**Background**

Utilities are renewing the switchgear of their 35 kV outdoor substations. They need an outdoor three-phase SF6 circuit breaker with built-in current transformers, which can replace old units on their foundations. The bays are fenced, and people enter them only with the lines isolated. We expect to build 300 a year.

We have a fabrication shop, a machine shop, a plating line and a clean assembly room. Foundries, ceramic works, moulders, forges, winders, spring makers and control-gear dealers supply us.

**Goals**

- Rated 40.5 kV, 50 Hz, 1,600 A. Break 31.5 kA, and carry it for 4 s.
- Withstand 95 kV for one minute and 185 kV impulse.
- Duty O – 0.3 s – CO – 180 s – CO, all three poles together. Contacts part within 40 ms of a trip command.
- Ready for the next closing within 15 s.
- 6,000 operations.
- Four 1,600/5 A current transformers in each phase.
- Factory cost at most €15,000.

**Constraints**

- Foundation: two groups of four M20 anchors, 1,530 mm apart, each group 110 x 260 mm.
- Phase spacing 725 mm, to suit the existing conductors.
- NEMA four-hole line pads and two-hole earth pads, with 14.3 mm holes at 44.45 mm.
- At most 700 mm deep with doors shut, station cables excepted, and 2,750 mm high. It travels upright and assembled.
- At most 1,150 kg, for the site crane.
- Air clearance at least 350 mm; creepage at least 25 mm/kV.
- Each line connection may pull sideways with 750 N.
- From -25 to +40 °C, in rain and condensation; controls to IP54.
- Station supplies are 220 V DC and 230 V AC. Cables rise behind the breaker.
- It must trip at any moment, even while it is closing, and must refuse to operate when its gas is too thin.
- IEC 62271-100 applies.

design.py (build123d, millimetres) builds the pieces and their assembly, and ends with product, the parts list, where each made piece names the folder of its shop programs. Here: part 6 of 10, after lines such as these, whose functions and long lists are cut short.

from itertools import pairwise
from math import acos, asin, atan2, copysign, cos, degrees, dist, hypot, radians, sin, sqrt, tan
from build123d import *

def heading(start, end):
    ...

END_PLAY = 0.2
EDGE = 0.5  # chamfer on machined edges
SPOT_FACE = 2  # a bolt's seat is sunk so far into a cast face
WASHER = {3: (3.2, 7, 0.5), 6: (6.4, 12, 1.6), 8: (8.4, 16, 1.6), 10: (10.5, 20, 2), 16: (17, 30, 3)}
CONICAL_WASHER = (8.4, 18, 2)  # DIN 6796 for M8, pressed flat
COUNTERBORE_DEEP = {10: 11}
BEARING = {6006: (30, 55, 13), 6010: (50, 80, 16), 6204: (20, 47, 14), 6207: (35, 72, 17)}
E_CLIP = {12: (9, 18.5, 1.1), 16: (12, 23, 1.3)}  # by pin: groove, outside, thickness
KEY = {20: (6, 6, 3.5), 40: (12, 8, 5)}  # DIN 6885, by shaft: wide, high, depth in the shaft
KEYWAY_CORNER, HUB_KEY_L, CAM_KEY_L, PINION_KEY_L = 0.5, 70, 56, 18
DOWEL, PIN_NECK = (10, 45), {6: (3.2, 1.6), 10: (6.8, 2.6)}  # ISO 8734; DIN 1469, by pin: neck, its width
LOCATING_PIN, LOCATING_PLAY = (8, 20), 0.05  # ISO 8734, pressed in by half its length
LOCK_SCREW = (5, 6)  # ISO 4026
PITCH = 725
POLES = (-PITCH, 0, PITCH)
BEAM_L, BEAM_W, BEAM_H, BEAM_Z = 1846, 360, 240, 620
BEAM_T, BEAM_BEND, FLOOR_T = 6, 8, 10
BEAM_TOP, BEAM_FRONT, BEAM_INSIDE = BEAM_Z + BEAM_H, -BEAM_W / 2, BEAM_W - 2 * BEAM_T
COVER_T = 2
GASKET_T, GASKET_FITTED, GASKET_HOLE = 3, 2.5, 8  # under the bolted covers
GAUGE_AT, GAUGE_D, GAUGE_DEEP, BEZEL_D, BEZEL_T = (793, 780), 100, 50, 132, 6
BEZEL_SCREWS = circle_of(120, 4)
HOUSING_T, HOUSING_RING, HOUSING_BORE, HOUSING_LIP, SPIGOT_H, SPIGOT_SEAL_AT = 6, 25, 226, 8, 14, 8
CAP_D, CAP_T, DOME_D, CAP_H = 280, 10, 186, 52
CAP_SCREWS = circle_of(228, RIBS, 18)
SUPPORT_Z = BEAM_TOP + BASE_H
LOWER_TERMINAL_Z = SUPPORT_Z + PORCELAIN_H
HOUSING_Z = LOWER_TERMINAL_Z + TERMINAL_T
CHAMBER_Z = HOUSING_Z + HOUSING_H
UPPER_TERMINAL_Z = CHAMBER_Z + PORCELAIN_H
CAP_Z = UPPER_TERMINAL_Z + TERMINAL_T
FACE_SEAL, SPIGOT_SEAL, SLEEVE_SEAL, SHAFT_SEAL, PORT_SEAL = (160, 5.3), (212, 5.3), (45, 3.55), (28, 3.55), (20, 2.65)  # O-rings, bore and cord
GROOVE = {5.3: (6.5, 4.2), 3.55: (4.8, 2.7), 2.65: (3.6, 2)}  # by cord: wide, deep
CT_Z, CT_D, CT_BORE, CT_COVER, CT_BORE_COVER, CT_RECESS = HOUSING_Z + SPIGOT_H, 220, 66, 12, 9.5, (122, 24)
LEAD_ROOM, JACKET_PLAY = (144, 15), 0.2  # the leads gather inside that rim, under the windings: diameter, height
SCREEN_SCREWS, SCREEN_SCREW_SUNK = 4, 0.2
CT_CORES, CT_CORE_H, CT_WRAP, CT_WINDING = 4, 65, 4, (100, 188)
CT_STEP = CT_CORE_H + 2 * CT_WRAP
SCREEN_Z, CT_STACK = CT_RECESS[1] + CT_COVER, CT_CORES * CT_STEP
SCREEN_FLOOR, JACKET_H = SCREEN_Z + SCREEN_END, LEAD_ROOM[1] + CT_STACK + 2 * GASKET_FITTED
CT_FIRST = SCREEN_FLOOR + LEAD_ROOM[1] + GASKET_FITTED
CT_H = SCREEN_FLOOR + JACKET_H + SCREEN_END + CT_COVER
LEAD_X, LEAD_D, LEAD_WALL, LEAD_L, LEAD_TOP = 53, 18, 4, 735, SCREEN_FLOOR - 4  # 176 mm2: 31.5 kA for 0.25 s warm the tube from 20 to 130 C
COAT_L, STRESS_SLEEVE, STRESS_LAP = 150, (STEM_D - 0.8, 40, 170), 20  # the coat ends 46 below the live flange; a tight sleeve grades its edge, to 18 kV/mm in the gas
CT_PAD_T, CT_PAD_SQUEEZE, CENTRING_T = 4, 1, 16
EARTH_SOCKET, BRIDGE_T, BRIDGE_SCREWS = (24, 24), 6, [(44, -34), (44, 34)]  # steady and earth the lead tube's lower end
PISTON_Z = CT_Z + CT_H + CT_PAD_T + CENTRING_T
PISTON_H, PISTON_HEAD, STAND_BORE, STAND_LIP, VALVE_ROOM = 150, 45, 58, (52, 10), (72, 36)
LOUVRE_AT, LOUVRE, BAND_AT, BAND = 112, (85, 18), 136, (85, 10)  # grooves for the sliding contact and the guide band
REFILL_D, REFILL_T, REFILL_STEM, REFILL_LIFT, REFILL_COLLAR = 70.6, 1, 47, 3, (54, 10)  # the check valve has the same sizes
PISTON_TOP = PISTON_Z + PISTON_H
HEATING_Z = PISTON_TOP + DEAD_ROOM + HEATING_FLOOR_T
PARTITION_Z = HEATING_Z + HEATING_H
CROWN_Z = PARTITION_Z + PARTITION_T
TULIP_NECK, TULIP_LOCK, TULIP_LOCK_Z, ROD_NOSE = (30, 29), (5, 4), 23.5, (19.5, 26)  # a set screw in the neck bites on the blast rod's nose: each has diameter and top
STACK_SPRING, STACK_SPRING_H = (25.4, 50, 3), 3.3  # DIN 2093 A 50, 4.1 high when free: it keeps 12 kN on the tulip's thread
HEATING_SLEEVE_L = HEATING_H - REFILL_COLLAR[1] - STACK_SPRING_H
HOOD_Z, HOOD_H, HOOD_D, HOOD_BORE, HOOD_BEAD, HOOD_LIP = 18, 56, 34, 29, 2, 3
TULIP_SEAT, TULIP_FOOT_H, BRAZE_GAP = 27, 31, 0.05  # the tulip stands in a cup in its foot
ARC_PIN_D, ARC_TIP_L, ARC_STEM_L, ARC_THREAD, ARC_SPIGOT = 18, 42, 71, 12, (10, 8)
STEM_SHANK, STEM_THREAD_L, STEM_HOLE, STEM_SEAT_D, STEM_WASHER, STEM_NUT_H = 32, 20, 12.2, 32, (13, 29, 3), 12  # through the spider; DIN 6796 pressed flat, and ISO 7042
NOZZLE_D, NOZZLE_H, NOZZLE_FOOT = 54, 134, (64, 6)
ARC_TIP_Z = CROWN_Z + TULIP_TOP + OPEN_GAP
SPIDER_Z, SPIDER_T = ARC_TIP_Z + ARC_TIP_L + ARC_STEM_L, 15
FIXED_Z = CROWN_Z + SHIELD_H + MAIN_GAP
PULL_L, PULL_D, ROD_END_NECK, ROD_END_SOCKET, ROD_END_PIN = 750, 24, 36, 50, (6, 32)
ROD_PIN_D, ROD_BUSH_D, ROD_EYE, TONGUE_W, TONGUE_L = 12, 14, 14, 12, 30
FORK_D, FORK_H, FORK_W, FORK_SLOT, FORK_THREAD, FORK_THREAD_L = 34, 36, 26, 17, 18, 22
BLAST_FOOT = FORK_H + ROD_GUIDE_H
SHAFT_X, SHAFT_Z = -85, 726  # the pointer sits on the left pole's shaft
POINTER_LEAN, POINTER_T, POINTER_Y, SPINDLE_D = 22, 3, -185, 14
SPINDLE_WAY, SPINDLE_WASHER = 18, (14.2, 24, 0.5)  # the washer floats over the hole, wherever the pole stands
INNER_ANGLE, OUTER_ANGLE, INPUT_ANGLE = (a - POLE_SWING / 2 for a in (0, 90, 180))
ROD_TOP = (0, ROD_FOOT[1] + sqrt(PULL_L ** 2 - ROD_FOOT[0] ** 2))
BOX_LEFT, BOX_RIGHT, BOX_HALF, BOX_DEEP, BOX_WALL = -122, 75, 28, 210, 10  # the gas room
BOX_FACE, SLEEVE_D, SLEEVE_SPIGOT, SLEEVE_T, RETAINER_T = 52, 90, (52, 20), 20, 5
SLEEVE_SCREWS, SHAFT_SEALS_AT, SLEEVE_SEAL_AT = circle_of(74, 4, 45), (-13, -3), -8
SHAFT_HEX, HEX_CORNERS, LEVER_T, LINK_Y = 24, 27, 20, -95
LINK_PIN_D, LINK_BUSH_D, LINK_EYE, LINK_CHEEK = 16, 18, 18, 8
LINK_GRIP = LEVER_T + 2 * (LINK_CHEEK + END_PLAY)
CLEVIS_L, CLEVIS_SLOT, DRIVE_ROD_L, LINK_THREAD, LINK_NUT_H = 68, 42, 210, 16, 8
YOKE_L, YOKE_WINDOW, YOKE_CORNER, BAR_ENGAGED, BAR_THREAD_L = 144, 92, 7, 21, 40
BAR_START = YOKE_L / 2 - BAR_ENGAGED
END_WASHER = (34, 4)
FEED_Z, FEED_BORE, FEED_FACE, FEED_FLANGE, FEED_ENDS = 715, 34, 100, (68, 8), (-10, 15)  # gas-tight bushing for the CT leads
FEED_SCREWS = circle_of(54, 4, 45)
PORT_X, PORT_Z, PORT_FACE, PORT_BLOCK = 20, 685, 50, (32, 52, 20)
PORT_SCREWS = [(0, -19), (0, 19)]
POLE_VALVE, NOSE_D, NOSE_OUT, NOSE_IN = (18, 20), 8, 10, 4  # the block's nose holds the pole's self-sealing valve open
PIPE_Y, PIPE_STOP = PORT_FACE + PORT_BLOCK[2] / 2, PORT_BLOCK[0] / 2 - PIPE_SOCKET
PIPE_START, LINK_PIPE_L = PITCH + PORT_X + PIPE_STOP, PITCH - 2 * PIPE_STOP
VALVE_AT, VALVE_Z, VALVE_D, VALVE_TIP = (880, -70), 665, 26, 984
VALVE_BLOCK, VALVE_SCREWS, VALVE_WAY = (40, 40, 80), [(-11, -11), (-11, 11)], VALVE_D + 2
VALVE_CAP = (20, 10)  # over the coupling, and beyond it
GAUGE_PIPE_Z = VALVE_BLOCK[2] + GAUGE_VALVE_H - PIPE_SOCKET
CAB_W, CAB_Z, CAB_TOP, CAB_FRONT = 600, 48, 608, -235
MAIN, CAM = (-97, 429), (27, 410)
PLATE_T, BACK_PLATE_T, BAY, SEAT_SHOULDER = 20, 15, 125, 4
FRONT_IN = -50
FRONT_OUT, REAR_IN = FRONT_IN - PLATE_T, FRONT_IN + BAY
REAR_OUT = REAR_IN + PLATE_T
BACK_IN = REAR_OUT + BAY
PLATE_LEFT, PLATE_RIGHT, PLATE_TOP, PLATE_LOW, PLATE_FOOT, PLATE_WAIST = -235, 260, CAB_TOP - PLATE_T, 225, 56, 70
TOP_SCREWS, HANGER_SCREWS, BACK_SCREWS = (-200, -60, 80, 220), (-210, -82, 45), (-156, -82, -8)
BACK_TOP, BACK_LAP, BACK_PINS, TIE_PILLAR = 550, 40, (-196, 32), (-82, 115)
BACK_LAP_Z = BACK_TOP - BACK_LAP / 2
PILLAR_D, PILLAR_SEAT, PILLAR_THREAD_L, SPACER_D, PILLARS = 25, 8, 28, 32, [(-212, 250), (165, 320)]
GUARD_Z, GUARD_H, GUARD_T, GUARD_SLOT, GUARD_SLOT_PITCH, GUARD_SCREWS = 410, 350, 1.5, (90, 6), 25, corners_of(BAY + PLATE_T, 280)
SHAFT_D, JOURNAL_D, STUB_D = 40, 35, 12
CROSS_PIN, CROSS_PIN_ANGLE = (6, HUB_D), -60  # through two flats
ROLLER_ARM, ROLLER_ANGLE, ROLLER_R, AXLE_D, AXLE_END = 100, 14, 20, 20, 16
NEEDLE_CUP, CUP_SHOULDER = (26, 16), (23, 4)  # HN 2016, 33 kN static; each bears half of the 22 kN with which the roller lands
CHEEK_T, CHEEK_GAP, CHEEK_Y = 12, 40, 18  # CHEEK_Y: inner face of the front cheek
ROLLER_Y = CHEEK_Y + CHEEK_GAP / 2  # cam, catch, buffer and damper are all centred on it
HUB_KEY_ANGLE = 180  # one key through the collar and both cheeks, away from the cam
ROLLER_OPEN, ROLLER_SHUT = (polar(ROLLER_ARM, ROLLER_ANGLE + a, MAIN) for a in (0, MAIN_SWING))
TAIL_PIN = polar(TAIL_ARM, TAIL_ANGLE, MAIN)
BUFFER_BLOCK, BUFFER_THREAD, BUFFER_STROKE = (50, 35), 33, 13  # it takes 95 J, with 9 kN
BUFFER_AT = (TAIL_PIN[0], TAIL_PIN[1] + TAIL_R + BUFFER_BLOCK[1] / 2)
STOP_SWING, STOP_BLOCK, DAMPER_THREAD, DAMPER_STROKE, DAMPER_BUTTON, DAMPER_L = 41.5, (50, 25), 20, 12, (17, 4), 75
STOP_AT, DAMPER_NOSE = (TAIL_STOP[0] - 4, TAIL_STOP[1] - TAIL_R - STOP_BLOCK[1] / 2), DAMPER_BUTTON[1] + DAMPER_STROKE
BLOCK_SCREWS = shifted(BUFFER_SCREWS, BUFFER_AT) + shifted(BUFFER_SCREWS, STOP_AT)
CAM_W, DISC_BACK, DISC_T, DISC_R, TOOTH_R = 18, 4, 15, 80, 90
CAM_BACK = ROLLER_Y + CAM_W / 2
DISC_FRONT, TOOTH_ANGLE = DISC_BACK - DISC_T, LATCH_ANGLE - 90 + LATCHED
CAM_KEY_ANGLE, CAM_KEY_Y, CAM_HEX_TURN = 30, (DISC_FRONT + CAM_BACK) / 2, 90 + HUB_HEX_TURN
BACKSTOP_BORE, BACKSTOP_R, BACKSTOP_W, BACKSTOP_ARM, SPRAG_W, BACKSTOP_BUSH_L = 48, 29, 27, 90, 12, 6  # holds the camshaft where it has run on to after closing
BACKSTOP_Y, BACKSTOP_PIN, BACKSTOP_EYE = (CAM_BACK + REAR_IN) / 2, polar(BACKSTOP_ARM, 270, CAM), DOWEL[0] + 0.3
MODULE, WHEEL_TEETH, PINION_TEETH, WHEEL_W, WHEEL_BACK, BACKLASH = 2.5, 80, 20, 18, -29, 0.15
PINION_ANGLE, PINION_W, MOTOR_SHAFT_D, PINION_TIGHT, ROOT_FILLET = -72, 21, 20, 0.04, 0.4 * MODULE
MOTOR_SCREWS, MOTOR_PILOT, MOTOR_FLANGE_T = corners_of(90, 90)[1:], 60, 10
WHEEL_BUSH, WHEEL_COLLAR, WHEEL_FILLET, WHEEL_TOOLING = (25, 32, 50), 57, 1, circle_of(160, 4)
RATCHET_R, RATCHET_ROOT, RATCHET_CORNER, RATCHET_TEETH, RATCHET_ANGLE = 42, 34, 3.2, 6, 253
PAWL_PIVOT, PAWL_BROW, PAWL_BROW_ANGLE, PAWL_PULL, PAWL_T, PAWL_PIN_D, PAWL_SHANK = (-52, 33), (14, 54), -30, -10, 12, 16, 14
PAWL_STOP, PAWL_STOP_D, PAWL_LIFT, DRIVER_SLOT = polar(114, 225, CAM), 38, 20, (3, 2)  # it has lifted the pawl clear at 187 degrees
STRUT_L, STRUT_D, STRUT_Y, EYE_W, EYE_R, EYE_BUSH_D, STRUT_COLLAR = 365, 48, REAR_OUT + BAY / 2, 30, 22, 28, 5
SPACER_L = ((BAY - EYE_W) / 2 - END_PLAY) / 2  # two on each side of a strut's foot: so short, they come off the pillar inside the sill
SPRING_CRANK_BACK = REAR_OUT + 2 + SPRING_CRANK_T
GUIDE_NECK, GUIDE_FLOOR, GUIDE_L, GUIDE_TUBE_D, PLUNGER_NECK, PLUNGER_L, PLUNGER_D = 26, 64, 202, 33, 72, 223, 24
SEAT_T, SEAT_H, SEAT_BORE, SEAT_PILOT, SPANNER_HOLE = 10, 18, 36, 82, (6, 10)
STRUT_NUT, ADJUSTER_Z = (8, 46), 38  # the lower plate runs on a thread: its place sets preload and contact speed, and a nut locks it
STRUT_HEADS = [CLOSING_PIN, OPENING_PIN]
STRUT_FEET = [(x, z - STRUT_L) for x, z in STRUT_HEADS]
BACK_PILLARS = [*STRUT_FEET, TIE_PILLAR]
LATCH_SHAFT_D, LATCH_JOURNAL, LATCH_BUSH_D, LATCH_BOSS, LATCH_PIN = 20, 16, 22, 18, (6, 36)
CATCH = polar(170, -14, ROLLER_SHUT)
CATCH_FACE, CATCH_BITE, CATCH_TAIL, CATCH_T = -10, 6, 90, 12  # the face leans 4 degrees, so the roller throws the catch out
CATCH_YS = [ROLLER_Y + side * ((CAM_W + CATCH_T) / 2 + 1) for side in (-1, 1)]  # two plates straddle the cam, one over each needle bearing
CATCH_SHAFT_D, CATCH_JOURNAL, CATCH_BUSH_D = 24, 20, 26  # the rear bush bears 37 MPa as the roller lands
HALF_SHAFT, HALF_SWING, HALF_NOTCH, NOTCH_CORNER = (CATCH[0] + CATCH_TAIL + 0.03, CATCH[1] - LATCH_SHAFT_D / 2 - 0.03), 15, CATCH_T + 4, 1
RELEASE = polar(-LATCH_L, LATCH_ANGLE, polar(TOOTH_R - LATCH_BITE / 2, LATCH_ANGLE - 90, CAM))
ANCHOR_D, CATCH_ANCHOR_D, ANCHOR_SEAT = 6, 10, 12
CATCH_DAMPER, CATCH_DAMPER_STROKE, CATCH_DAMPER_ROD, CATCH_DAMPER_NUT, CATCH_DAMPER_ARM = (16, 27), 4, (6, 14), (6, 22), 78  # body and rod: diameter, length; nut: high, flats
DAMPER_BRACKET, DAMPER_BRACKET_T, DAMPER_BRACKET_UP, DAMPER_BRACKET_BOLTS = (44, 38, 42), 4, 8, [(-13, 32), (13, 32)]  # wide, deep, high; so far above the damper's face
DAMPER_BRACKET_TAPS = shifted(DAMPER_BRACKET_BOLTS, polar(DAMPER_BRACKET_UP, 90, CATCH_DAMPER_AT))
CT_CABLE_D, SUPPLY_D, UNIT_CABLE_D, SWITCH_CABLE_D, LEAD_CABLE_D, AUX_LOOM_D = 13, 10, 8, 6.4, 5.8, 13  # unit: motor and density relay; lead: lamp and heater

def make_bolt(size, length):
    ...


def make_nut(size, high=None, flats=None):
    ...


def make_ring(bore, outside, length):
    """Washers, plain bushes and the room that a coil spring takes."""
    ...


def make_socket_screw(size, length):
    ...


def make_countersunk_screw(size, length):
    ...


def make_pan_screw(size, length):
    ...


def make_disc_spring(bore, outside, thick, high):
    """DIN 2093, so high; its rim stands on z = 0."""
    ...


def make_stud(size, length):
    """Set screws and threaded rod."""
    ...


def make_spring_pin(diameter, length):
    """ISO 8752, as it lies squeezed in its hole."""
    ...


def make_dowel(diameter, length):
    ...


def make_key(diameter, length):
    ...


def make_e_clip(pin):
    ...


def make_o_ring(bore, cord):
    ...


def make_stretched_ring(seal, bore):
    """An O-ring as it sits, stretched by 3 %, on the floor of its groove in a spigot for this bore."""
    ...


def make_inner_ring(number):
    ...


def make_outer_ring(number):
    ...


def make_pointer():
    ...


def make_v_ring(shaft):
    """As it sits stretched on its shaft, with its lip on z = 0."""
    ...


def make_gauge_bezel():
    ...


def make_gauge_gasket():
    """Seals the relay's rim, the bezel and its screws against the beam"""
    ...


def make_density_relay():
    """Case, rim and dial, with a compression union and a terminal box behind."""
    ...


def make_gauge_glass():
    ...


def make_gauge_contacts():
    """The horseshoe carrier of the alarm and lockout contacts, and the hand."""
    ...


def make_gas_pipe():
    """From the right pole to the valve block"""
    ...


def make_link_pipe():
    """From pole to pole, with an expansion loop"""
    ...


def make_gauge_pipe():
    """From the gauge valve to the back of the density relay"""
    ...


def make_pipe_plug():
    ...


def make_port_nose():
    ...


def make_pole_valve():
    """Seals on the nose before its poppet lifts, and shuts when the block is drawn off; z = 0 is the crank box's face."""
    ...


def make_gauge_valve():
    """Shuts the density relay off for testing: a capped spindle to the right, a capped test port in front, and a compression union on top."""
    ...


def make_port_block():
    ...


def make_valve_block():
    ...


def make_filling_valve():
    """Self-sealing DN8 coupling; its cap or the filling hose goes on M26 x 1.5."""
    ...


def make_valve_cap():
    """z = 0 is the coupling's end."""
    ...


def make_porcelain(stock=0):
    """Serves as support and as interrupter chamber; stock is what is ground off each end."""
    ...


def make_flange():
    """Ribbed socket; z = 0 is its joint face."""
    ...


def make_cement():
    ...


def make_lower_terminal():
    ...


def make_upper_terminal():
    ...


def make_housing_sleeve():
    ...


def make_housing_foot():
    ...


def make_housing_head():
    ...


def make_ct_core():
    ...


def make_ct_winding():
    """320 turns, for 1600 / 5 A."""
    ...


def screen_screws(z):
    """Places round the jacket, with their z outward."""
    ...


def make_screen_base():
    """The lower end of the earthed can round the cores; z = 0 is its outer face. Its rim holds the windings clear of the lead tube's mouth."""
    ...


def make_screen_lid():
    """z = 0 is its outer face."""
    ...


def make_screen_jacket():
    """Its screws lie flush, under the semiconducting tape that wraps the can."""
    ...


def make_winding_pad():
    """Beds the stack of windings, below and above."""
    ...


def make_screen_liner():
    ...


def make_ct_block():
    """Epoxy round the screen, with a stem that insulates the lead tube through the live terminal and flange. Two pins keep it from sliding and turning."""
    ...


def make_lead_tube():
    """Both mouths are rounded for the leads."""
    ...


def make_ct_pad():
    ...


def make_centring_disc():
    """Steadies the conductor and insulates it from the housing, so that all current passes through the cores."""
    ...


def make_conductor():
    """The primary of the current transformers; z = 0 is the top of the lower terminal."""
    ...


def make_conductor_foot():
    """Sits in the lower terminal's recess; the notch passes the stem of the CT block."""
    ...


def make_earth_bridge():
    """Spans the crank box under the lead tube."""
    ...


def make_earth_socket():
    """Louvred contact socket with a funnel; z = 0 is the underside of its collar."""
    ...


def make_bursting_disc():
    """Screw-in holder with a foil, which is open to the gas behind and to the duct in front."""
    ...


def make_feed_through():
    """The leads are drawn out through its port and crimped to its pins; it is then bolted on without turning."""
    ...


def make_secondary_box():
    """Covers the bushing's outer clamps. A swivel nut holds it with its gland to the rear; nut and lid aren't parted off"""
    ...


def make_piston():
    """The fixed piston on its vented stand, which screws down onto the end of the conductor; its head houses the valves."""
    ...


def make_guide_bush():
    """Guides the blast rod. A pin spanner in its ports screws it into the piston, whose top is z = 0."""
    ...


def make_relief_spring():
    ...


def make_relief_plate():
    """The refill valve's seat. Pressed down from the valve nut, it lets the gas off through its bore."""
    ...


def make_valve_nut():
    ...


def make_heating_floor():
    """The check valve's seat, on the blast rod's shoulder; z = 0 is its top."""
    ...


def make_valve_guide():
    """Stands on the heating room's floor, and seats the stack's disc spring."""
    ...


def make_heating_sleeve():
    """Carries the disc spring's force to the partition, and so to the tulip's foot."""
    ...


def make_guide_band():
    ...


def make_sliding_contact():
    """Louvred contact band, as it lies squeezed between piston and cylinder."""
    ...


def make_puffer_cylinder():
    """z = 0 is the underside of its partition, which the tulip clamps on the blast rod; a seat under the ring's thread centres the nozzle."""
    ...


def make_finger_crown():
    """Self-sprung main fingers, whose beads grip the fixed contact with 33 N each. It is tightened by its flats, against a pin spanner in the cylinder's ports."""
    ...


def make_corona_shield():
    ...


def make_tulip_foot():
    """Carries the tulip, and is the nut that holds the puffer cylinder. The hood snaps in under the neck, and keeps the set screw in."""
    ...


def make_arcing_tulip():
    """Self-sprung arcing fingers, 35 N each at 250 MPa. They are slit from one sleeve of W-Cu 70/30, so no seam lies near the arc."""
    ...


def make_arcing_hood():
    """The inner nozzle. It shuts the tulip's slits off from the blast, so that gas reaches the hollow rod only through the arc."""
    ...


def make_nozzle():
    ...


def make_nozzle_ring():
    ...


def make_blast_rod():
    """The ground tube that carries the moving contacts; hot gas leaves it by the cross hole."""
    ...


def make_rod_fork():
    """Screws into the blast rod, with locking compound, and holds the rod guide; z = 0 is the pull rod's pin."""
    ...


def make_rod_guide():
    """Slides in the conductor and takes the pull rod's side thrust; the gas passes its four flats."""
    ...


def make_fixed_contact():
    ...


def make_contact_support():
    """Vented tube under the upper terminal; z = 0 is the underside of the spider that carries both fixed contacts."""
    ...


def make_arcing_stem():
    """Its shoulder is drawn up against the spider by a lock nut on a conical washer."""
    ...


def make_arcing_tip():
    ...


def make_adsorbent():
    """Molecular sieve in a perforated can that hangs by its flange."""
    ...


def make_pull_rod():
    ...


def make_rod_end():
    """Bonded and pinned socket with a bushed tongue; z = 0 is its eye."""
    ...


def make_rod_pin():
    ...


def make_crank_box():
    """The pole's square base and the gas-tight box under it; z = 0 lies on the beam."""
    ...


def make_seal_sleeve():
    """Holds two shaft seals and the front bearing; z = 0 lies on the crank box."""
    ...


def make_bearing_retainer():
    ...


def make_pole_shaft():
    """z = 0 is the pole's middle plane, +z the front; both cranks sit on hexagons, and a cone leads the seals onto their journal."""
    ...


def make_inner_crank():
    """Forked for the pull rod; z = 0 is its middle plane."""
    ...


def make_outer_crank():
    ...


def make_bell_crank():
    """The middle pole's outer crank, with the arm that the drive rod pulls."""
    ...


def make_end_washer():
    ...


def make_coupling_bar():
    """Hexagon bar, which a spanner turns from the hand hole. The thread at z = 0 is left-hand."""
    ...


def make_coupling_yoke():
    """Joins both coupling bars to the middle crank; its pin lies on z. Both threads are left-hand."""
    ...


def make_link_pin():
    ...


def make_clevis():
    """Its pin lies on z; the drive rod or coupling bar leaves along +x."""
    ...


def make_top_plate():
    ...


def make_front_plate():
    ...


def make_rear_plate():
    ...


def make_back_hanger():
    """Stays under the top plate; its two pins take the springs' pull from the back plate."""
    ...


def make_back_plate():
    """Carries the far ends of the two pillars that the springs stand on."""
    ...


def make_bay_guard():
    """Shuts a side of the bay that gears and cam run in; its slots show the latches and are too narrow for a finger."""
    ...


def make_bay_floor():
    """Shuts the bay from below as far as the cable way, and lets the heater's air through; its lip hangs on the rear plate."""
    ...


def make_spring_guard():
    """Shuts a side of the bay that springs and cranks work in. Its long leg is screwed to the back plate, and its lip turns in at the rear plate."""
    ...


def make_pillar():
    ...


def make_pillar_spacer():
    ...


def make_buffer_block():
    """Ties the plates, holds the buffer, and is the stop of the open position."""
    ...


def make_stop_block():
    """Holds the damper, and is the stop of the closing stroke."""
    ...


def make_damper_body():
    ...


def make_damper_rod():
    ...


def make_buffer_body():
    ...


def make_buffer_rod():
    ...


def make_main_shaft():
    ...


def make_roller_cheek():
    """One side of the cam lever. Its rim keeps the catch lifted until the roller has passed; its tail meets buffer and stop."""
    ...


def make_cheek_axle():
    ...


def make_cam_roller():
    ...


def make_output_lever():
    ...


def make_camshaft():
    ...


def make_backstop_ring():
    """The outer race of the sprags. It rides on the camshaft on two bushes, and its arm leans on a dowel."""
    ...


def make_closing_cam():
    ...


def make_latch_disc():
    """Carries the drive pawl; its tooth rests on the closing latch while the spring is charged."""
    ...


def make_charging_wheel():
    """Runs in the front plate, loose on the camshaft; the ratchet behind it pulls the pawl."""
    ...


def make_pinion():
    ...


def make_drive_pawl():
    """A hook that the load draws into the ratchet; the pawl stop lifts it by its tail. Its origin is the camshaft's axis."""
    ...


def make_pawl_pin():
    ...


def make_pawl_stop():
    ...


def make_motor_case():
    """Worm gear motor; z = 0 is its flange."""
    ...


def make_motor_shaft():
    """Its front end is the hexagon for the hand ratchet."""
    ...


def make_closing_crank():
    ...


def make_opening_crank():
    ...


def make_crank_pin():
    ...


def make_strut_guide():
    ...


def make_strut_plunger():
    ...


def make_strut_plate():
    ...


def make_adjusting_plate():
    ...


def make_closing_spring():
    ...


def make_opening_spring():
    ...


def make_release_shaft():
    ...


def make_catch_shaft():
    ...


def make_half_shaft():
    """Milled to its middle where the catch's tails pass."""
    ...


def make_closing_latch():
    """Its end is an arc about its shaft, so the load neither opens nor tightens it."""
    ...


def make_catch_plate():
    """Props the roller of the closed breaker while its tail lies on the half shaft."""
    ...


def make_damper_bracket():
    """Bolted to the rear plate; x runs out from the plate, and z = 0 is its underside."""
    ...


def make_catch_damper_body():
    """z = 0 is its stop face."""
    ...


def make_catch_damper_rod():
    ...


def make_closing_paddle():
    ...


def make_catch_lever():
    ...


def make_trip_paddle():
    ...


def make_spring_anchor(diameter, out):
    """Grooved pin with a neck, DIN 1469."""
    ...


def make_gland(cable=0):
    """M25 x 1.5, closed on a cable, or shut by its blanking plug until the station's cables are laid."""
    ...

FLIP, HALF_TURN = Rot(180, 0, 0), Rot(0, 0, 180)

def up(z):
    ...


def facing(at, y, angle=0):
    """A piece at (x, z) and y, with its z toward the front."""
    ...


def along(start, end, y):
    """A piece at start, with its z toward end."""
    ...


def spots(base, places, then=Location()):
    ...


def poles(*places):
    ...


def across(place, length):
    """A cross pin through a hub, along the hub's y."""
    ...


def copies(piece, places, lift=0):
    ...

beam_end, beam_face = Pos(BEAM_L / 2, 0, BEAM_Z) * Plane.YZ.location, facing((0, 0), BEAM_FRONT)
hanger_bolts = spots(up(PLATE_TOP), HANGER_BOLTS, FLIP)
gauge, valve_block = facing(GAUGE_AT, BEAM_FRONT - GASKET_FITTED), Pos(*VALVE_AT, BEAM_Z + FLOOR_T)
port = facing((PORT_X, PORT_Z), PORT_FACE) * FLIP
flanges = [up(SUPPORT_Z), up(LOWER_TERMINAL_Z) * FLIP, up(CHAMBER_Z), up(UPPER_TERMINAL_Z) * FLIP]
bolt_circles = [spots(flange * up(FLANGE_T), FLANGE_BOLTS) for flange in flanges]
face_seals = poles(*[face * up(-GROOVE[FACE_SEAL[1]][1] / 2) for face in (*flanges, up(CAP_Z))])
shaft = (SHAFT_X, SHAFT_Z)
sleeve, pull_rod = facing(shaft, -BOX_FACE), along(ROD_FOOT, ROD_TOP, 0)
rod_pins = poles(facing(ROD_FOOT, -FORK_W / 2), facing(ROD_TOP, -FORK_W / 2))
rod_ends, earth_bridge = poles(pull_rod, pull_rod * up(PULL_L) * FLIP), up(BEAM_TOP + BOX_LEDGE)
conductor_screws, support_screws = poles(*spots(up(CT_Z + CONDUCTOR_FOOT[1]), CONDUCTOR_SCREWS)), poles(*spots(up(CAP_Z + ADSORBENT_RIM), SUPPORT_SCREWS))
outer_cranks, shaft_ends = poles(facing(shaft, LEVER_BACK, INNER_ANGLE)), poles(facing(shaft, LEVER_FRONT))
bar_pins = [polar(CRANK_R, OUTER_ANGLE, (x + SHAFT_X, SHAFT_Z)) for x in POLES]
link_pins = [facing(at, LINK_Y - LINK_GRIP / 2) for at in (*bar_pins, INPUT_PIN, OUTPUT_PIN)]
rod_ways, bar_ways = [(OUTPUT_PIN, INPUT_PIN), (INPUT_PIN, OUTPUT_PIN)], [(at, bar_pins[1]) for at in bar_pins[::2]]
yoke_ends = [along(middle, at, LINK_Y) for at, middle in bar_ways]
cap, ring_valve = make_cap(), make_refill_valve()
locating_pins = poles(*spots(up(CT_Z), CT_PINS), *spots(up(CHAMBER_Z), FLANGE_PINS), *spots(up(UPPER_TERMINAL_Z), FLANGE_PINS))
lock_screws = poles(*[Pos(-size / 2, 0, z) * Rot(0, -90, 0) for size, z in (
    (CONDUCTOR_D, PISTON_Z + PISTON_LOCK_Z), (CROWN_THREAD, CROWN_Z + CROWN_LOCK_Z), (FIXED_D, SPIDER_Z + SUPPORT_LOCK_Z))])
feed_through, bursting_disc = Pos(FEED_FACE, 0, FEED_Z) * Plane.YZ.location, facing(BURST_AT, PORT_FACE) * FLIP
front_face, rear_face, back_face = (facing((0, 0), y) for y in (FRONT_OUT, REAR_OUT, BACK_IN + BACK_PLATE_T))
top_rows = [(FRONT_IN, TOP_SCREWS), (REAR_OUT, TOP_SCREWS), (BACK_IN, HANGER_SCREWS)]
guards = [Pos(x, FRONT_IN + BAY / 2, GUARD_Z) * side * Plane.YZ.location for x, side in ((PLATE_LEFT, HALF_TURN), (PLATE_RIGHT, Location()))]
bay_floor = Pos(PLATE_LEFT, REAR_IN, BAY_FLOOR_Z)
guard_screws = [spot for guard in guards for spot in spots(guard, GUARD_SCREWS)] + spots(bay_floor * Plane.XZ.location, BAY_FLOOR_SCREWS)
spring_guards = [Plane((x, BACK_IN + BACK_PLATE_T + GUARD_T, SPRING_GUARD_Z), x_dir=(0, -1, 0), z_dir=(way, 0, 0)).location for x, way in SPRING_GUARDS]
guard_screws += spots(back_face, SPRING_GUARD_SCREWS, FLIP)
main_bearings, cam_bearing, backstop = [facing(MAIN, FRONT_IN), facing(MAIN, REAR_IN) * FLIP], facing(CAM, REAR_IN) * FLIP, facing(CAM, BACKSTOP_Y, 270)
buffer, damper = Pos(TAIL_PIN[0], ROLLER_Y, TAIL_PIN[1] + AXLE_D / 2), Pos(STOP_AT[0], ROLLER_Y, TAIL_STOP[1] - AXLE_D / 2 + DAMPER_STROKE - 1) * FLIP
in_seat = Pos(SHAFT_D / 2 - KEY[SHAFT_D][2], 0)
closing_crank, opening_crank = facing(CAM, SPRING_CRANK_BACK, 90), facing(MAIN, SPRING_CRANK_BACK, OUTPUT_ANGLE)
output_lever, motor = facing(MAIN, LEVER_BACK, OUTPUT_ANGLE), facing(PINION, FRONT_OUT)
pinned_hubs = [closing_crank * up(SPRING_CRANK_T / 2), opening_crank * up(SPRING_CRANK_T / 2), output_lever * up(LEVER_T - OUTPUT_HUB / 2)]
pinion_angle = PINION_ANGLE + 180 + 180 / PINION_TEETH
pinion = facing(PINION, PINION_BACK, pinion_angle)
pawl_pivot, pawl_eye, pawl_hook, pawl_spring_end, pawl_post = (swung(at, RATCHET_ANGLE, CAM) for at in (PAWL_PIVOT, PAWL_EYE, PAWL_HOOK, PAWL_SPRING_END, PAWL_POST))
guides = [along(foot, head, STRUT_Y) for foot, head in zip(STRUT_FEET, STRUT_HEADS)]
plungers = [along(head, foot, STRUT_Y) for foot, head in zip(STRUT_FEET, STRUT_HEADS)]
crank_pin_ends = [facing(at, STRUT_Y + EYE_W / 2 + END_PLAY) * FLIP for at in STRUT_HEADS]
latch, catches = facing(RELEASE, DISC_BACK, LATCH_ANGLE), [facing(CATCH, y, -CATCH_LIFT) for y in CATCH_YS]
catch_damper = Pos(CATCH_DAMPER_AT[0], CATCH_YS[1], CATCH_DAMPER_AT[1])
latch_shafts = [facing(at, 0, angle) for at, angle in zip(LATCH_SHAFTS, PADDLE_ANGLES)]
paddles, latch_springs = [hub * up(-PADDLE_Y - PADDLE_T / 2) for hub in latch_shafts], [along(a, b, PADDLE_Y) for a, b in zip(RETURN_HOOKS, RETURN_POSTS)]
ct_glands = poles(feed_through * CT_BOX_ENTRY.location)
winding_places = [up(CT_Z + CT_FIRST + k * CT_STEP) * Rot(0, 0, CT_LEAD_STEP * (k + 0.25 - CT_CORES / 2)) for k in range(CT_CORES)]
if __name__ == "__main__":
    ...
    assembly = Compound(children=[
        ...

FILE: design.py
        facing((SHAFT_X - PITCH, SHAFT_Z), BEAM_FRONT - SPINDLE_WASHER[2]) * make_v_ring(SPINDLE_D),  # Spindle seal-1
        facing((SHAFT_X - PITCH, SHAFT_Z), POINTER_Y, 90 - POINTER_LEAN) * make_pointer(),  # Pointer-1
        facing((SHAFT_X - PITCH, SHAFT_Z), POINTER_Y - POINTER_T) * make_pan_screw(5, 12),  # Pointer screw-1

        gauge * up(-GASKET_FITTED) * make_gauge_gasket(),  # Gauge gasket-1
        gauge * make_gauge_bezel(),  # Gauge bezel-1
        *copies(make_pan_screw(5, 16), spots(gauge, BEZEL_SCREWS), BEZEL_T),  # Bezel screw
        gauge * make_density_relay(),  # Density relay-1
        gauge * up(-10) * make_gauge_contacts(),  # Gauge contacts-1
        gauge * make_gauge_glass(),  # Gauge glass-1
        Pos(PIPE_START, PIPE_Y, PORT_Z) * make_gas_pipe(),  # Gas pipe-1
        *copies(make_link_pipe(), poles(Pos(PORT_X + PIPE_STOP, PIPE_Y, PORT_Z))[:2]),  # Link pipe

        Pos(PORT_X - PITCH - PORT_BLOCK[0] / 2, PIPE_Y, PORT_Z) * Plane.YZ.location * make_pipe_plug(),  # Pipe plug-1
        valve_block * up(VALVE_BLOCK[2]) * make_gauge_valve(),  # Gauge valve-1
        valve_block * up(GAUGE_PIPE_Z) * make_gauge_pipe(),  # Gauge pipe-1
        *copies(make_port_block(), poles(port)),  # Port block
        *copies(make_port_nose(), poles(port), -NOSE_OUT),  # Port nose
        *copies(make_pole_valve(), poles(port)),  # Pole valve
        *copies(make_o_ring(*PORT_SEAL), poles(port), GROOVE[PORT_SEAL[1]][1] / 2),  # Port seal
        *copies(make_bolt(6, 30), poles(*spots(port, PORT_SCREWS)), PORT_BLOCK[2]),  # Port bolt
        valve_block * make_valve_block(),  # Valve block-1
        *copies(make_bolt(6, 20), spots(valve_block * up(-FLOOR_T), VALVE_SCREWS, FLIP)),  # Valve block bolt
        Pos(VALVE_AT[0] + VALVE_BLOCK[0] / 2, VALVE_AT[1], VALVE_Z) * Plane.YZ.location * make_filling_valve(),  # Filling valve-1
        Pos(VALVE_TIP - VALVE_CAP[1], VALVE_AT[1], VALVE_Z) * Plane.YZ.location * make_valve_cap(),  # Valve cap-1
        beam_end * Pos(VALVE_AT[1], VALVE_Z - BEAM_Z, COVER_T) * make_v_ring(VALVE_D),  # Valve seal-1

        *copies(make_porcelain(), poles(up(SUPPORT_Z), up(CHAMBER_Z))),  # Porcelain
        *copies(make_flange(), poles(*flanges)),  # Flange
        *copies(make_cement(), poles(*flanges)),  # Cement
        *copies(make_ring(*WASHER[10]), poles(*sum(bolt_circles, []))),  # Flange washer
        *copies(make_bolt(10, 35), poles(*bolt_circles[0], *bolt_circles[2], *bolt_circles[3]), WASHER[10][2]),  # Flange bolt
        *copies(make_bolt(10, 55), poles(*bolt_circles[1]), WASHER[10][2]),  # Housing bolt
        *copies(make_o_ring(*FACE_SEAL), face_seals),  # Face seal
        *copies(make_lower_terminal(), poles(up(LOWER_TERMINAL_Z))),  # Lower terminal
        *copies(make_stretched_ring(SPIGOT_SEAL, HOUSING_BORE), poles(up(HOUSING_Z + SPIGOT_SEAL_AT))),  # Housing seal
        *copies(make_housing_foot(), poles(up(HOUSING_Z))),  # Housing foot
        *copies(make_housing_sleeve(), poles(up(HOUSING_Z + HOUSING_RING))),  # Housing sleeve
        *copies(make_housing_head(), poles(up(CHAMBER_Z) * FLIP)),  # Housing head
        *copies(make_upper_terminal(), poles(up(UPPER_TERMINAL_Z))),  # Upper terminal
        Pos(POLES[0], 0, CAP_Z) * cap,  # Yellow cap-1
        Pos(POLES[1], 0, CAP_Z) * cap,  # Green cap-1
        Pos(POLES[2], 0, CAP_Z) * cap,  # Red cap-1
        *copies(make_countersunk_screw(8, 25), poles(*spots(up(CAP_Z + CAP_T), CAP_SCREWS))),  # Cap screw
        *copies(make_dowel(*LOCATING_PIN), locating_pins, -LOCATING_PIN[1] / 2),  # Locating pin

        *copies(make_conductor(), poles(up(CT_Z))),  # Conductor
        *copies(make_conductor_foot(), poles(up(CT_Z))),  # Conductor foot
        *copies(make_ring(*CONICAL_WASHER), conductor_screws + support_screws),  # Conical washer
        *copies(make_socket_screw(8, 30), conductor_screws, CONICAL_WASHER[2]),  # Conductor screw
        *copies(make_ct_core(), poles(*[up(CT_Z + CT_FIRST + k * CT_STEP) for k in range(CT_CORES)]), CT_WRAP),  # CT core
        *copies(make_ct_winding(), poles(*winding_places)),  # CT winding
        *copies(make_ct_block(), poles(up(CT_Z))),  # CT block
        *copies(make_screen_base(), poles(up(CT_Z + SCREEN_Z))),  # Screen base
        *copies(make_screen_liner(), poles(up(CT_Z + SCREEN_FLOOR))),  # Screen liner
        *copies(make_screen_jacket(), poles(up(CT_Z + SCREEN_FLOOR))),  # Screen jacket
        *copies(make_countersunk_screw(4, 12), poles(*screen_screws(CT_Z + SCREEN_FLOOR + LEAD_ROOM[1] / 2)), -SCREEN_SCREW_SUNK),  # Screen screw
        *copies(make_winding_pad(), poles(up(CT_Z + CT_FIRST) * FLIP, up(CT_Z + CT_FIRST + CT_STACK)), (GASKET_FITTED - GASKET_T) / 2),  # Winding pad
        *copies(make_screen_lid(), poles(up(CT_Z + CT_H - CT_COVER) * FLIP)),  # Screen lid
        *copies(make_lead_tube(), poles(Pos(LEAD_X, 0, CT_Z + LEAD_TOP - LEAD_L))),  # Lead tube
        *copies(make_ring(*STRESS_SLEEVE), poles(Pos(LEAD_X, 0, CT_Z - COAT_L + STRESS_LAP) * FLIP)),  # Stress sleeve
        *copies(make_earth_bridge(), poles(earth_bridge)),  # Earth bridge
        *copies(make_earth_socket(), poles(earth_bridge * Pos(LEAD_X, 0)), BRIDGE_T),  # Earth socket
        *copies(make_socket_screw(6, 16), poles(*spots(earth_bridge, BRIDGE_SCREWS)), BRIDGE_T),  # Bridge screw
        *copies(make_ct_pad(), poles(up(CT_Z + CT_H - CT_PAD_SQUEEZE / 2))),  # CT pad
        *copies(make_centring_disc(), poles(up(PISTON_Z - CENTRING_T))),  # Centring disc
        *copies(make_feed_through(), poles(feed_through)),  # Feed through
        *copies(make_socket_screw(6, 16), poles(*spots(feed_through, FEED_SCREWS)), FEED_FLANGE[1]),  # Feed screw
        *copies(make_secondary_box(), poles(feed_through)),  # Secondary box
        *copies(make_gland(CT_CABLE_D), ct_glands),  # CT gland

        *copies(make_piston(), poles(up(PISTON_Z))),  # Piston
        *copies(make_guide_bush(), poles(up(PISTON_TOP))),  # Guide bush
        *copies(make_relief_spring(), poles(up(PISTON_TOP - VALVE_ROOM[1]))),  # Relief spring
        *copies(make_relief_plate(), poles(up(PISTON_TOP))),  # Relief plate
        *copies(ring_valve, poles(up(PISTON_TOP))),  # Refill valve
        *copies(make_valve_nut(), poles(up(PISTON_TOP))),  # Valve nut
        *copies(make_heating_floor(), poles(up(HEATING_Z))),  # Heating floor
        *copies(ring_valve, poles(up(HEATING_Z))),  # Check valve
        *copies(make_valve_guide(), poles(up(HEATING_Z))),  # Valve guide
        *copies(make_disc_spring(*STACK_SPRING, STACK_SPRING_H), poles(up(HEATING_Z + REFILL_COLLAR[1]))),  # Stack spring
        *copies(make_heating_sleeve(), poles(up(PARTITION_Z - HEATING_SLEEVE_L))),  # Heating sleeve
        *copies(make_guide_band(), poles(up(PISTON_Z + BAND_AT))),  # Guide band
        *copies(make_sliding_contact(), poles(up(PISTON_Z + LOUVRE_AT))),  # Sliding contact
        *copies(make_puffer_cylinder(), poles(up(PARTITION_Z))),  # Puffer cylinder
        *copies(make_finger_crown(), poles(up(CROWN_Z))),  # Finger crown
        *copies(make_corona_shield(), poles(up(CROWN_Z))),  # Corona shield
        *copies(make_tulip_foot(), poles(up(CROWN_Z))),  # Tulip foot
        *copies(make_arcing_tulip(), poles(up(CROWN_Z + TULIP_SEAT))),  # Arcing tulip
        *copies(make_arcing_hood(), poles(up(CROWN_Z + HOOD_Z))),  # Arcing hood
        *copies(make_stud(*TULIP_LOCK), poles(Pos(-ROD_NOSE[0] / 2, 0, CROWN_Z + TULIP_LOCK_Z) * Rot(0, -90, 0)), TULIP_LOCK[1]),  # Tulip screw
        *copies(make_stud(*LOCK_SCREW), lock_screws, LOCK_SCREW[1]),  # Lock screw
        *copies(make_nozzle(), poles(up(CROWN_Z))),  # Nozzle
        *copies(make_nozzle_ring(), poles(up(CROWN_Z + NOZZLE_FOOT[1]))),  # Nozzle ring
        *copies(make_blast_rod(), poles(up(ROD_TOP[1])), BLAST_FOOT),  # Blast rod
        *copies(make_rod_guide(), poles(up(ROD_TOP[1])), FORK_H),  # Rod guide
        *copies(make_rod_fork(), poles(up(ROD_TOP[1]))),  # Rod fork
        *copies(make_fixed_contact(), poles(up(FIXED_Z))),  # Fixed contact
        *copies(make_contact_support(), poles(up(SPIDER_Z))),  # Contact support
        *copies(make_arcing_stem(), poles(up(ARC_TIP_Z + ARC_TIP_L))),  # Arcing stem
        *copies(make_arcing_tip(), poles(up(ARC_TIP_Z))),  # Arcing tip
        *copies(make_ring(*STEM_WASHER), poles(up(SPIDER_Z + SPIDER_T - SPOT_FACE))),  # Stem washer
        *copies(make_nut(ARC_THREAD, STEM_NUT_H), poles(up(SPIDER_Z + SPIDER_T - SPOT_FACE)), STEM_WASHER[2]),  # Stem nut
        *copies(make_adsorbent(), poles(up(CAP_Z))),  # Adsorbent
        *copies(make_socket_screw(8, 40), support_screws, CONICAL_WASHER[2]),  # Support screw
        *copies(make_pull_rod(), poles(pull_rod), ROD_END_NECK),  # Pull rod
        *copies(make_rod_end(), rod_ends),  # Rod end
        *copies(make_spring_pin(*ROD_END_PIN), [across(end * up(ROD_END_NECK + ROD_END_SOCKET / 2), ROD_END_PIN[1]) for end in rod_ends]),  # Rod end pin
        *copies(make_ring(ROD_PIN_D, ROD_BUSH_D, TONGUE_W), [across(end, TONGUE_W) for end in rod_ends]),  # Rod bush
        *copies(make_rod_pin(), rod_pins),  # Rod pin
        *copies(make_e_clip(ROD_PIN_D), rod_pins, -FORK_W - END_PLAY - E_CLIP[ROD_PIN_D][2]),  # Rod pin clip

        *copies(make_crank_box(), poles(up(BEAM_TOP))),  # Crank box
        *copies(make_bursting_disc(), poles(bursting_disc)),  # Bursting disc
        *copies(make_seal_sleeve(), poles(sleeve)),  # Seal sleeve
        *copies(make_stretched_ring(SLEEVE_SEAL, SLEEVE_SPIGOT[0]), poles(sleeve), SLEEVE_SEAL_AT),  # Sleeve seal
        *copies(make_o_ring(*SHAFT_SEAL), poles(*[sleeve * up(z) for z in SHAFT_SEALS_AT])),  # Shaft seal
        *copies(make_inner_ring(6006), poles(sleeve), SLEEVE_T - BEARING[6006][2]),  # Front bearing inner
        *copies(make_outer_ring(6006), poles(sleeve), SLEEVE_T - BEARING[6006][2]),  # Front bearing outer
        *copies(make_inner_ring(6204), poles(facing(shaft, BOX_HALF) * FLIP)),  # Rear bearing inner
        *copies(make_outer_ring(6204), poles(facing(shaft, BOX_HALF) * FLIP)),  # Rear bearing outer
        *copies(make_bearing_retainer(), poles(sleeve), SLEEVE_T),  # Bearing retainer
        *copies(make_socket_screw(6, 35), poles(*spots(sleeve, SLEEVE_SCREWS)), SLEEVE_T + RETAINER_T),  # Sleeve screw
        *copies(make_pole_shaft(), poles(facing(shaft, 0, INNER_ANGLE))),  # Pole shaft
        *copies(make_inner_crank(), poles(facing(shaft, 0, INNER_ANGLE))),  # Inner crank
        *copies(make_outer_crank(), outer_cranks[::2]),  # Outer crank
        outer_cranks[1] * make_bell_crank(),  # Bell crank-1
        *copies(make_end_washer(), shaft_ends + crank_pin_ends),  # End washer
        *copies(make_bolt(8, 20), shaft_ends[1:] + crank_pin_ends, END_WASHER[1]),  # End bolt
        facing(bar_pins[1], LINK_Y) * make_coupling_yoke(),  # Coupling yoke-1
        *copies(make_coupling_bar(), yoke_ends, BAR_START),  # Coupling bar
        *copies(make_nut(LINK_THREAD, LINK_NUT_H), yoke_ends, YOKE_L / 2),  # Yoke lock nut
        *copies(make_link_pin(), link_pins),  # Link pin
        *copies(make_ring(LINK_PIN_D, LINK_BUSH_D, LEVER_T), link_pins, -(LINK_GRIP + LEVER_T) / 2),  # Link bush
        *copies(make_e_clip(LINK_PIN_D), link_pins, -LINK_GRIP - END_PLAY - E_CLIP[LINK_PIN_D][2]),  # Link pin clip
        *copies(make_clevis(), [facing(a, LINK_Y, heading(a, b)) for a, b in rod_ways + bar_ways]),  # Clevis
        *copies(make_nut(LINK_THREAD, LINK_NUT_H), [along(a, b, LINK_Y) for a, b in rod_ways + bar_ways], CLEVIS_L),  # Rod lock nut
        along(*rod_ways[0], LINK_Y) * up((dist(*rod_ways[0]) + DRIVE_ROD_L) / 2) * make_stud(LINK_THREAD, DRIVE_ROD_L),  # Drive rod-1

        up(PLATE_TOP) * make_top_plate(),  # Top plate-1
        *copies(make_bolt(16, 60), hanger_bolts, WASHER[16][2]),  # Hanger bolt
        facing((0, 0), FRONT_IN) * make_front_plate(),  # Front plate-1
        rear_face * make_rear_plate(),  # Rear plate-1
        facing((0, 0), BACK_IN) * make_back_hanger(),  # Back hanger-1
        *copies(make_dowel(*LOCATING_PIN), [facing((x, BACK_LAP_Z), BACK_IN) for x in BACK_PINS], -LOCATING_PIN[1] / 2),  # Hanger pin
        back_face * make_back_plate(),  # Back plate-1
        *copies(make_socket_screw(10, 30), [Pos(x, y - PLATE_T / 2, CAB_TOP - COUNTERBORE_DEEP[10]) for y, row in top_rows for x in row]),  # Top screw
        *copies(make_socket_screw(10, 30), spots(back_face, [(x, BACK_LAP_Z) for x in BACK_SCREWS], FLIP)),  # Back plate screw
        *copies(make_pillar(), [facing(at, REAR_IN) for at in PILLARS] + [facing(at, BACK_IN) for at in BACK_PILLARS], -PILLAR_SEAT),  # Pillar
        *copies(make_bolt(12, 30), spots(rear_face, PILLARS, FLIP) + spots(front_face, PILLARS) + spots(facing((0, 0), REAR_IN), BACK_PILLARS)
                + spots(back_face, [TIE_PILLAR], FLIP)),  # Pillar bolt
        *copies(make_pillar_spacer(), [facing(at, y - k * SPACER_L) for y in (REAR_OUT + 2 * SPACER_L, BACK_IN) for k in (1, 0) for at in STRUT_FEET]),  # Pillar spacer
        *copies(make_bay_guard(), guards),  # Bay guard
        bay_floor * make_bay_floor(),  # Bay floor-1
        *copies(make_spring_guard(), spring_guards),  # Spring guard
        *copies(make_pan_screw(5, 10), guard_screws, GUARD_T),  # Guard screw
        facing(BUFFER_AT, REAR_IN) * make_buffer_block(),  # Buffer block-1
        *copies(make_socket_screw(10, 20), spots(rear_face, BLOCK_SCREWS, FLIP) + spots(front_face, BLOCK_SCREWS), -COUNTERBORE_DEEP[10]),  # Buffer block screw

        buffer * make_buffer_body(),  # Buffer body-1
        buffer * make_buffer_rod(),  # Buffer rod-1
        Pos(BUFFER_AT[0], ROLLER_Y, BUFFER_AT[1] + BUFFER_BLOCK[1] / 2) * make_nut(BUFFER_THREAD, 7, 41),  # Buffer nut-1
        facing(STOP_AT, REAR_IN) * make_stop_block(),  # Stop block-1
        damper * make_damper_body(),  # Damper body-1
        damper * make_damper_rod(),  # Damper rod-1
        Pos(STOP_AT[0], ROLLER_Y, STOP_AT[1] - STOP_BLOCK[1] / 2) * FLIP * make_nut(DAMPER_THREAD, 6, 24),  # Damper nut-1
        *copies(make_inner_ring(6207), main_bearings),  # Main bearing inner
        *copies(make_outer_ring(6207), main_bearings),  # Main bearing outer
        cam_bearing * make_inner_ring(6207),  # Cam bearing inner-1
        cam_bearing * make_outer_ring(6207),  # Cam bearing outer-1
        facing(CAM, FRONT_IN) * make_inner_ring(6010),  # Wheel bearing inner-1
        facing(CAM, FRONT_IN) * make_outer_ring(6010),  # Wheel bearing outer-1

        facing(MAIN, 0, ROLLER_ANGLE) * make_main_shaft(),  # Main shaft-1
        *copies(make_roller_cheek(), [facing(MAIN, y, ROLLER_ANGLE) for y in (CHEEK_Y, CHEEK_Y + CHEEK_GAP + CHEEK_T)]),  # Roller cheek
        *copies(make_cheek_axle(), [facing(at, CHEEK_Y + CHEEK_GAP) for at in (ROLLER_OPEN, TAIL_PIN)]),  # Cheek axle
        facing(ROLLER_OPEN, CHEEK_Y + CHEEK_GAP - END_PLAY) * make_cam_roller(),  # Cam roller-1
        *copies(make_ring(AXLE_D, *NEEDLE_CUP), [facing(ROLLER_OPEN, CHEEK_Y + CHEEK_GAP), facing(ROLLER_OPEN, CHEEK_Y) * FLIP], 2),  # Needle bearing
        output_lever * make_output_lever(),  # Output lever-1
        facing(MAIN, ROLLER_Y, ROLLER_ANGLE + HUB_KEY_ANGLE) * in_seat * make_key(SHAFT_D, HUB_KEY_L),  # Hub key-1
        *copies(make_spring_pin(*CROSS_PIN), [across(hub * Rot(0, 0, 90 + CROSS_PIN_ANGLE), CROSS_PIN[1]) for hub in pinned_hubs]),  # Cross pin
        facing(CAM, 0) * make_camshaft(),  # Camshaft-1
        facing(CAM, CAM_KEY_Y, CAM_KEY_ANGLE) * in_seat * make_key(SHAFT_D, CAM_KEY_L),  # Cam key-1
        backstop * up(-BACKSTOP_W / 2) * make_backstop_ring(),  # Backstop ring-1
        backstop * up(-SPRAG_W / 2) * make_ring(SHAFT_D, BACKSTOP_BORE, SPRAG_W),  # Sprag cage-1
        *copies(make_ring(SHAFT_D, BACKSTOP_BORE, BACKSTOP_BUSH_L), [backstop, backstop * FLIP], BACKSTOP_W / 2 - EDGE - BACKSTOP_BUSH_L),  # Backstop bush
        facing(BACKSTOP_PIN, REAR_OUT) * make_dowel(*DOWEL),  # Dowel-1
        facing(CAM, CAM_BACK) * make_closing_cam(),  # Closing cam-1
        facing(CAM, DISC_BACK) * make_latch_disc(),  # Latch disc-1
        facing(CAM, WHEEL_BACK) * make_charging_wheel(),  # Charging wheel-1
        facing(CAM, DISC_FRONT - 2) * make_ring(*WHEEL_BUSH),  # Wheel bush-1
        facing(CAM, DISC_FRONT - END_PLAY, RATCHET_ANGLE) * make_drive_pawl(),  # Drive pawl-1
        facing(pawl_pivot, DISC_FRONT) * make_pawl_pin(),  # Pawl pin-1
        facing(pawl_post, DISC_FRONT) * make_spring_anchor(ANCHOR_D, PAWL_T / 2),  # Pawl anchor-1
        facing(PAWL_STOP, FRONT_IN) * FLIP * make_pawl_stop(),  # Pawl stop-1
        motor * make_motor_case(),  # Motor case-1
        motor * Rot(0, 0, pinion_angle) * make_motor_shaft(),  # Motor shaft-1
        *copies(make_socket_screw(8, 25), spots(motor, MOTOR_SCREWS), MOTOR_FLANGE_T),  # Motor screw
        pinion * make_pinion(),  # Pinion-1
        pinion * Pos(MOTOR_SHAFT_D / 2 - KEY[MOTOR_SHAFT_D][2], 0, PINION_W / 2) * make_key(MOTOR_SHAFT_D, PINION_KEY_L),  # Pinion key-1

        closing_crank * make_closing_crank(),  # Closing crank-1
        opening_crank * make_opening_crank(),  # Opening crank-1
        *copies(make_crank_pin(), [facing(at, SPRING_CRANK_BACK) * FLIP for at in STRUT_HEADS]),  # Crank pin
        *copies(make_strut_guide(), guides),  # Strut guide
        *copies(make_strut_plunger(), plungers),  # Strut plunger
        *copies(make_ring(PILLAR_D, EYE_BUSH_D, EYE_W), [across(eye, EYE_W) for eye in guides + plungers]),  # Eye bush
        *copies(make_strut_plate(), plungers, PLUNGER_NECK),  # Strut plate
        *copies(make_adjusting_plate(), guides, ADJUSTER_Z),  # Adjusting plate
        *copies(make_nut(SEAT_BORE, *STRUT_NUT), guides, ADJUSTER_Z - STRUT_NUT[0]),  # Strut nut
        guides[0] * up(ADJUSTER_Z + SEAT_T) * make_closing_spring(),  # Closing spring-1
        guides[1] * up(ADJUSTER_Z + SEAT_T) * make_opening_spring(),  # Opening spring-1

        *copies(make_ring(LATCH_JOURNAL, LATCH_BUSH_D, PLATE_T), [facing(at, y) for y in (REAR_OUT, FRONT_IN) for at in (RELEASE, HALF_SHAFT)]),  # Latch bush
        *copies(make_ring(CATCH_JOURNAL, CATCH_BUSH_D, PLATE_T), [facing(CATCH, y) for y in (REAR_OUT, FRONT_IN)]),  # Catch bush
        latch_shafts[0] * make_release_shaft(),  # Release shaft-1
        latch_shafts[1] * make_catch_shaft(),  # Catch shaft-1
        latch_shafts[2] * make_half_shaft(),  # Half shaft-1
        latch * make_closing_latch(),  # Closing latch-1
        *copies(make_catch_plate(), catches, -CATCH_T / 2),  # Catch plate
        catch_damper * Pos(0, REAR_IN - CATCH_YS[1], DAMPER_BRACKET_UP) * Rot(0, 0, -90) * make_damper_bracket(),  # Damper bracket-1
        *copies(make_bolt(6, 16), spots(facing((0, 0), REAR_IN), DAMPER_BRACKET_TAPS), DAMPER_BRACKET_T),  # Bracket bolt
        catch_damper * make_catch_damper_body(),  # Catch damper body-1
        catch_damper * up(-CATCH_DAMPER_STROKE) * make_catch_damper_rod(),  # Catch damper rod-1
        *copies(make_nut(CATCH_DAMPER[0], *CATCH_DAMPER_NUT), [catch_damper * up(z) for z in (-CATCH_DAMPER_NUT[0], DAMPER_BRACKET_T)], DAMPER_BRACKET_UP),  # Catch damper nut
        *copies(make_spring_pin(*LATCH_PIN), [across(hub, LATCH_PIN[1]) for hub in (latch * up(DISC_T / 2), *catches)]),  # Latch pin
        paddles[0] * make_closing_paddle(),  # Closing paddle-1
        paddles[1] * make_catch_lever(),  # Catch lever-1
        paddles[2] * make_trip_paddle(),  # Trip paddle-1
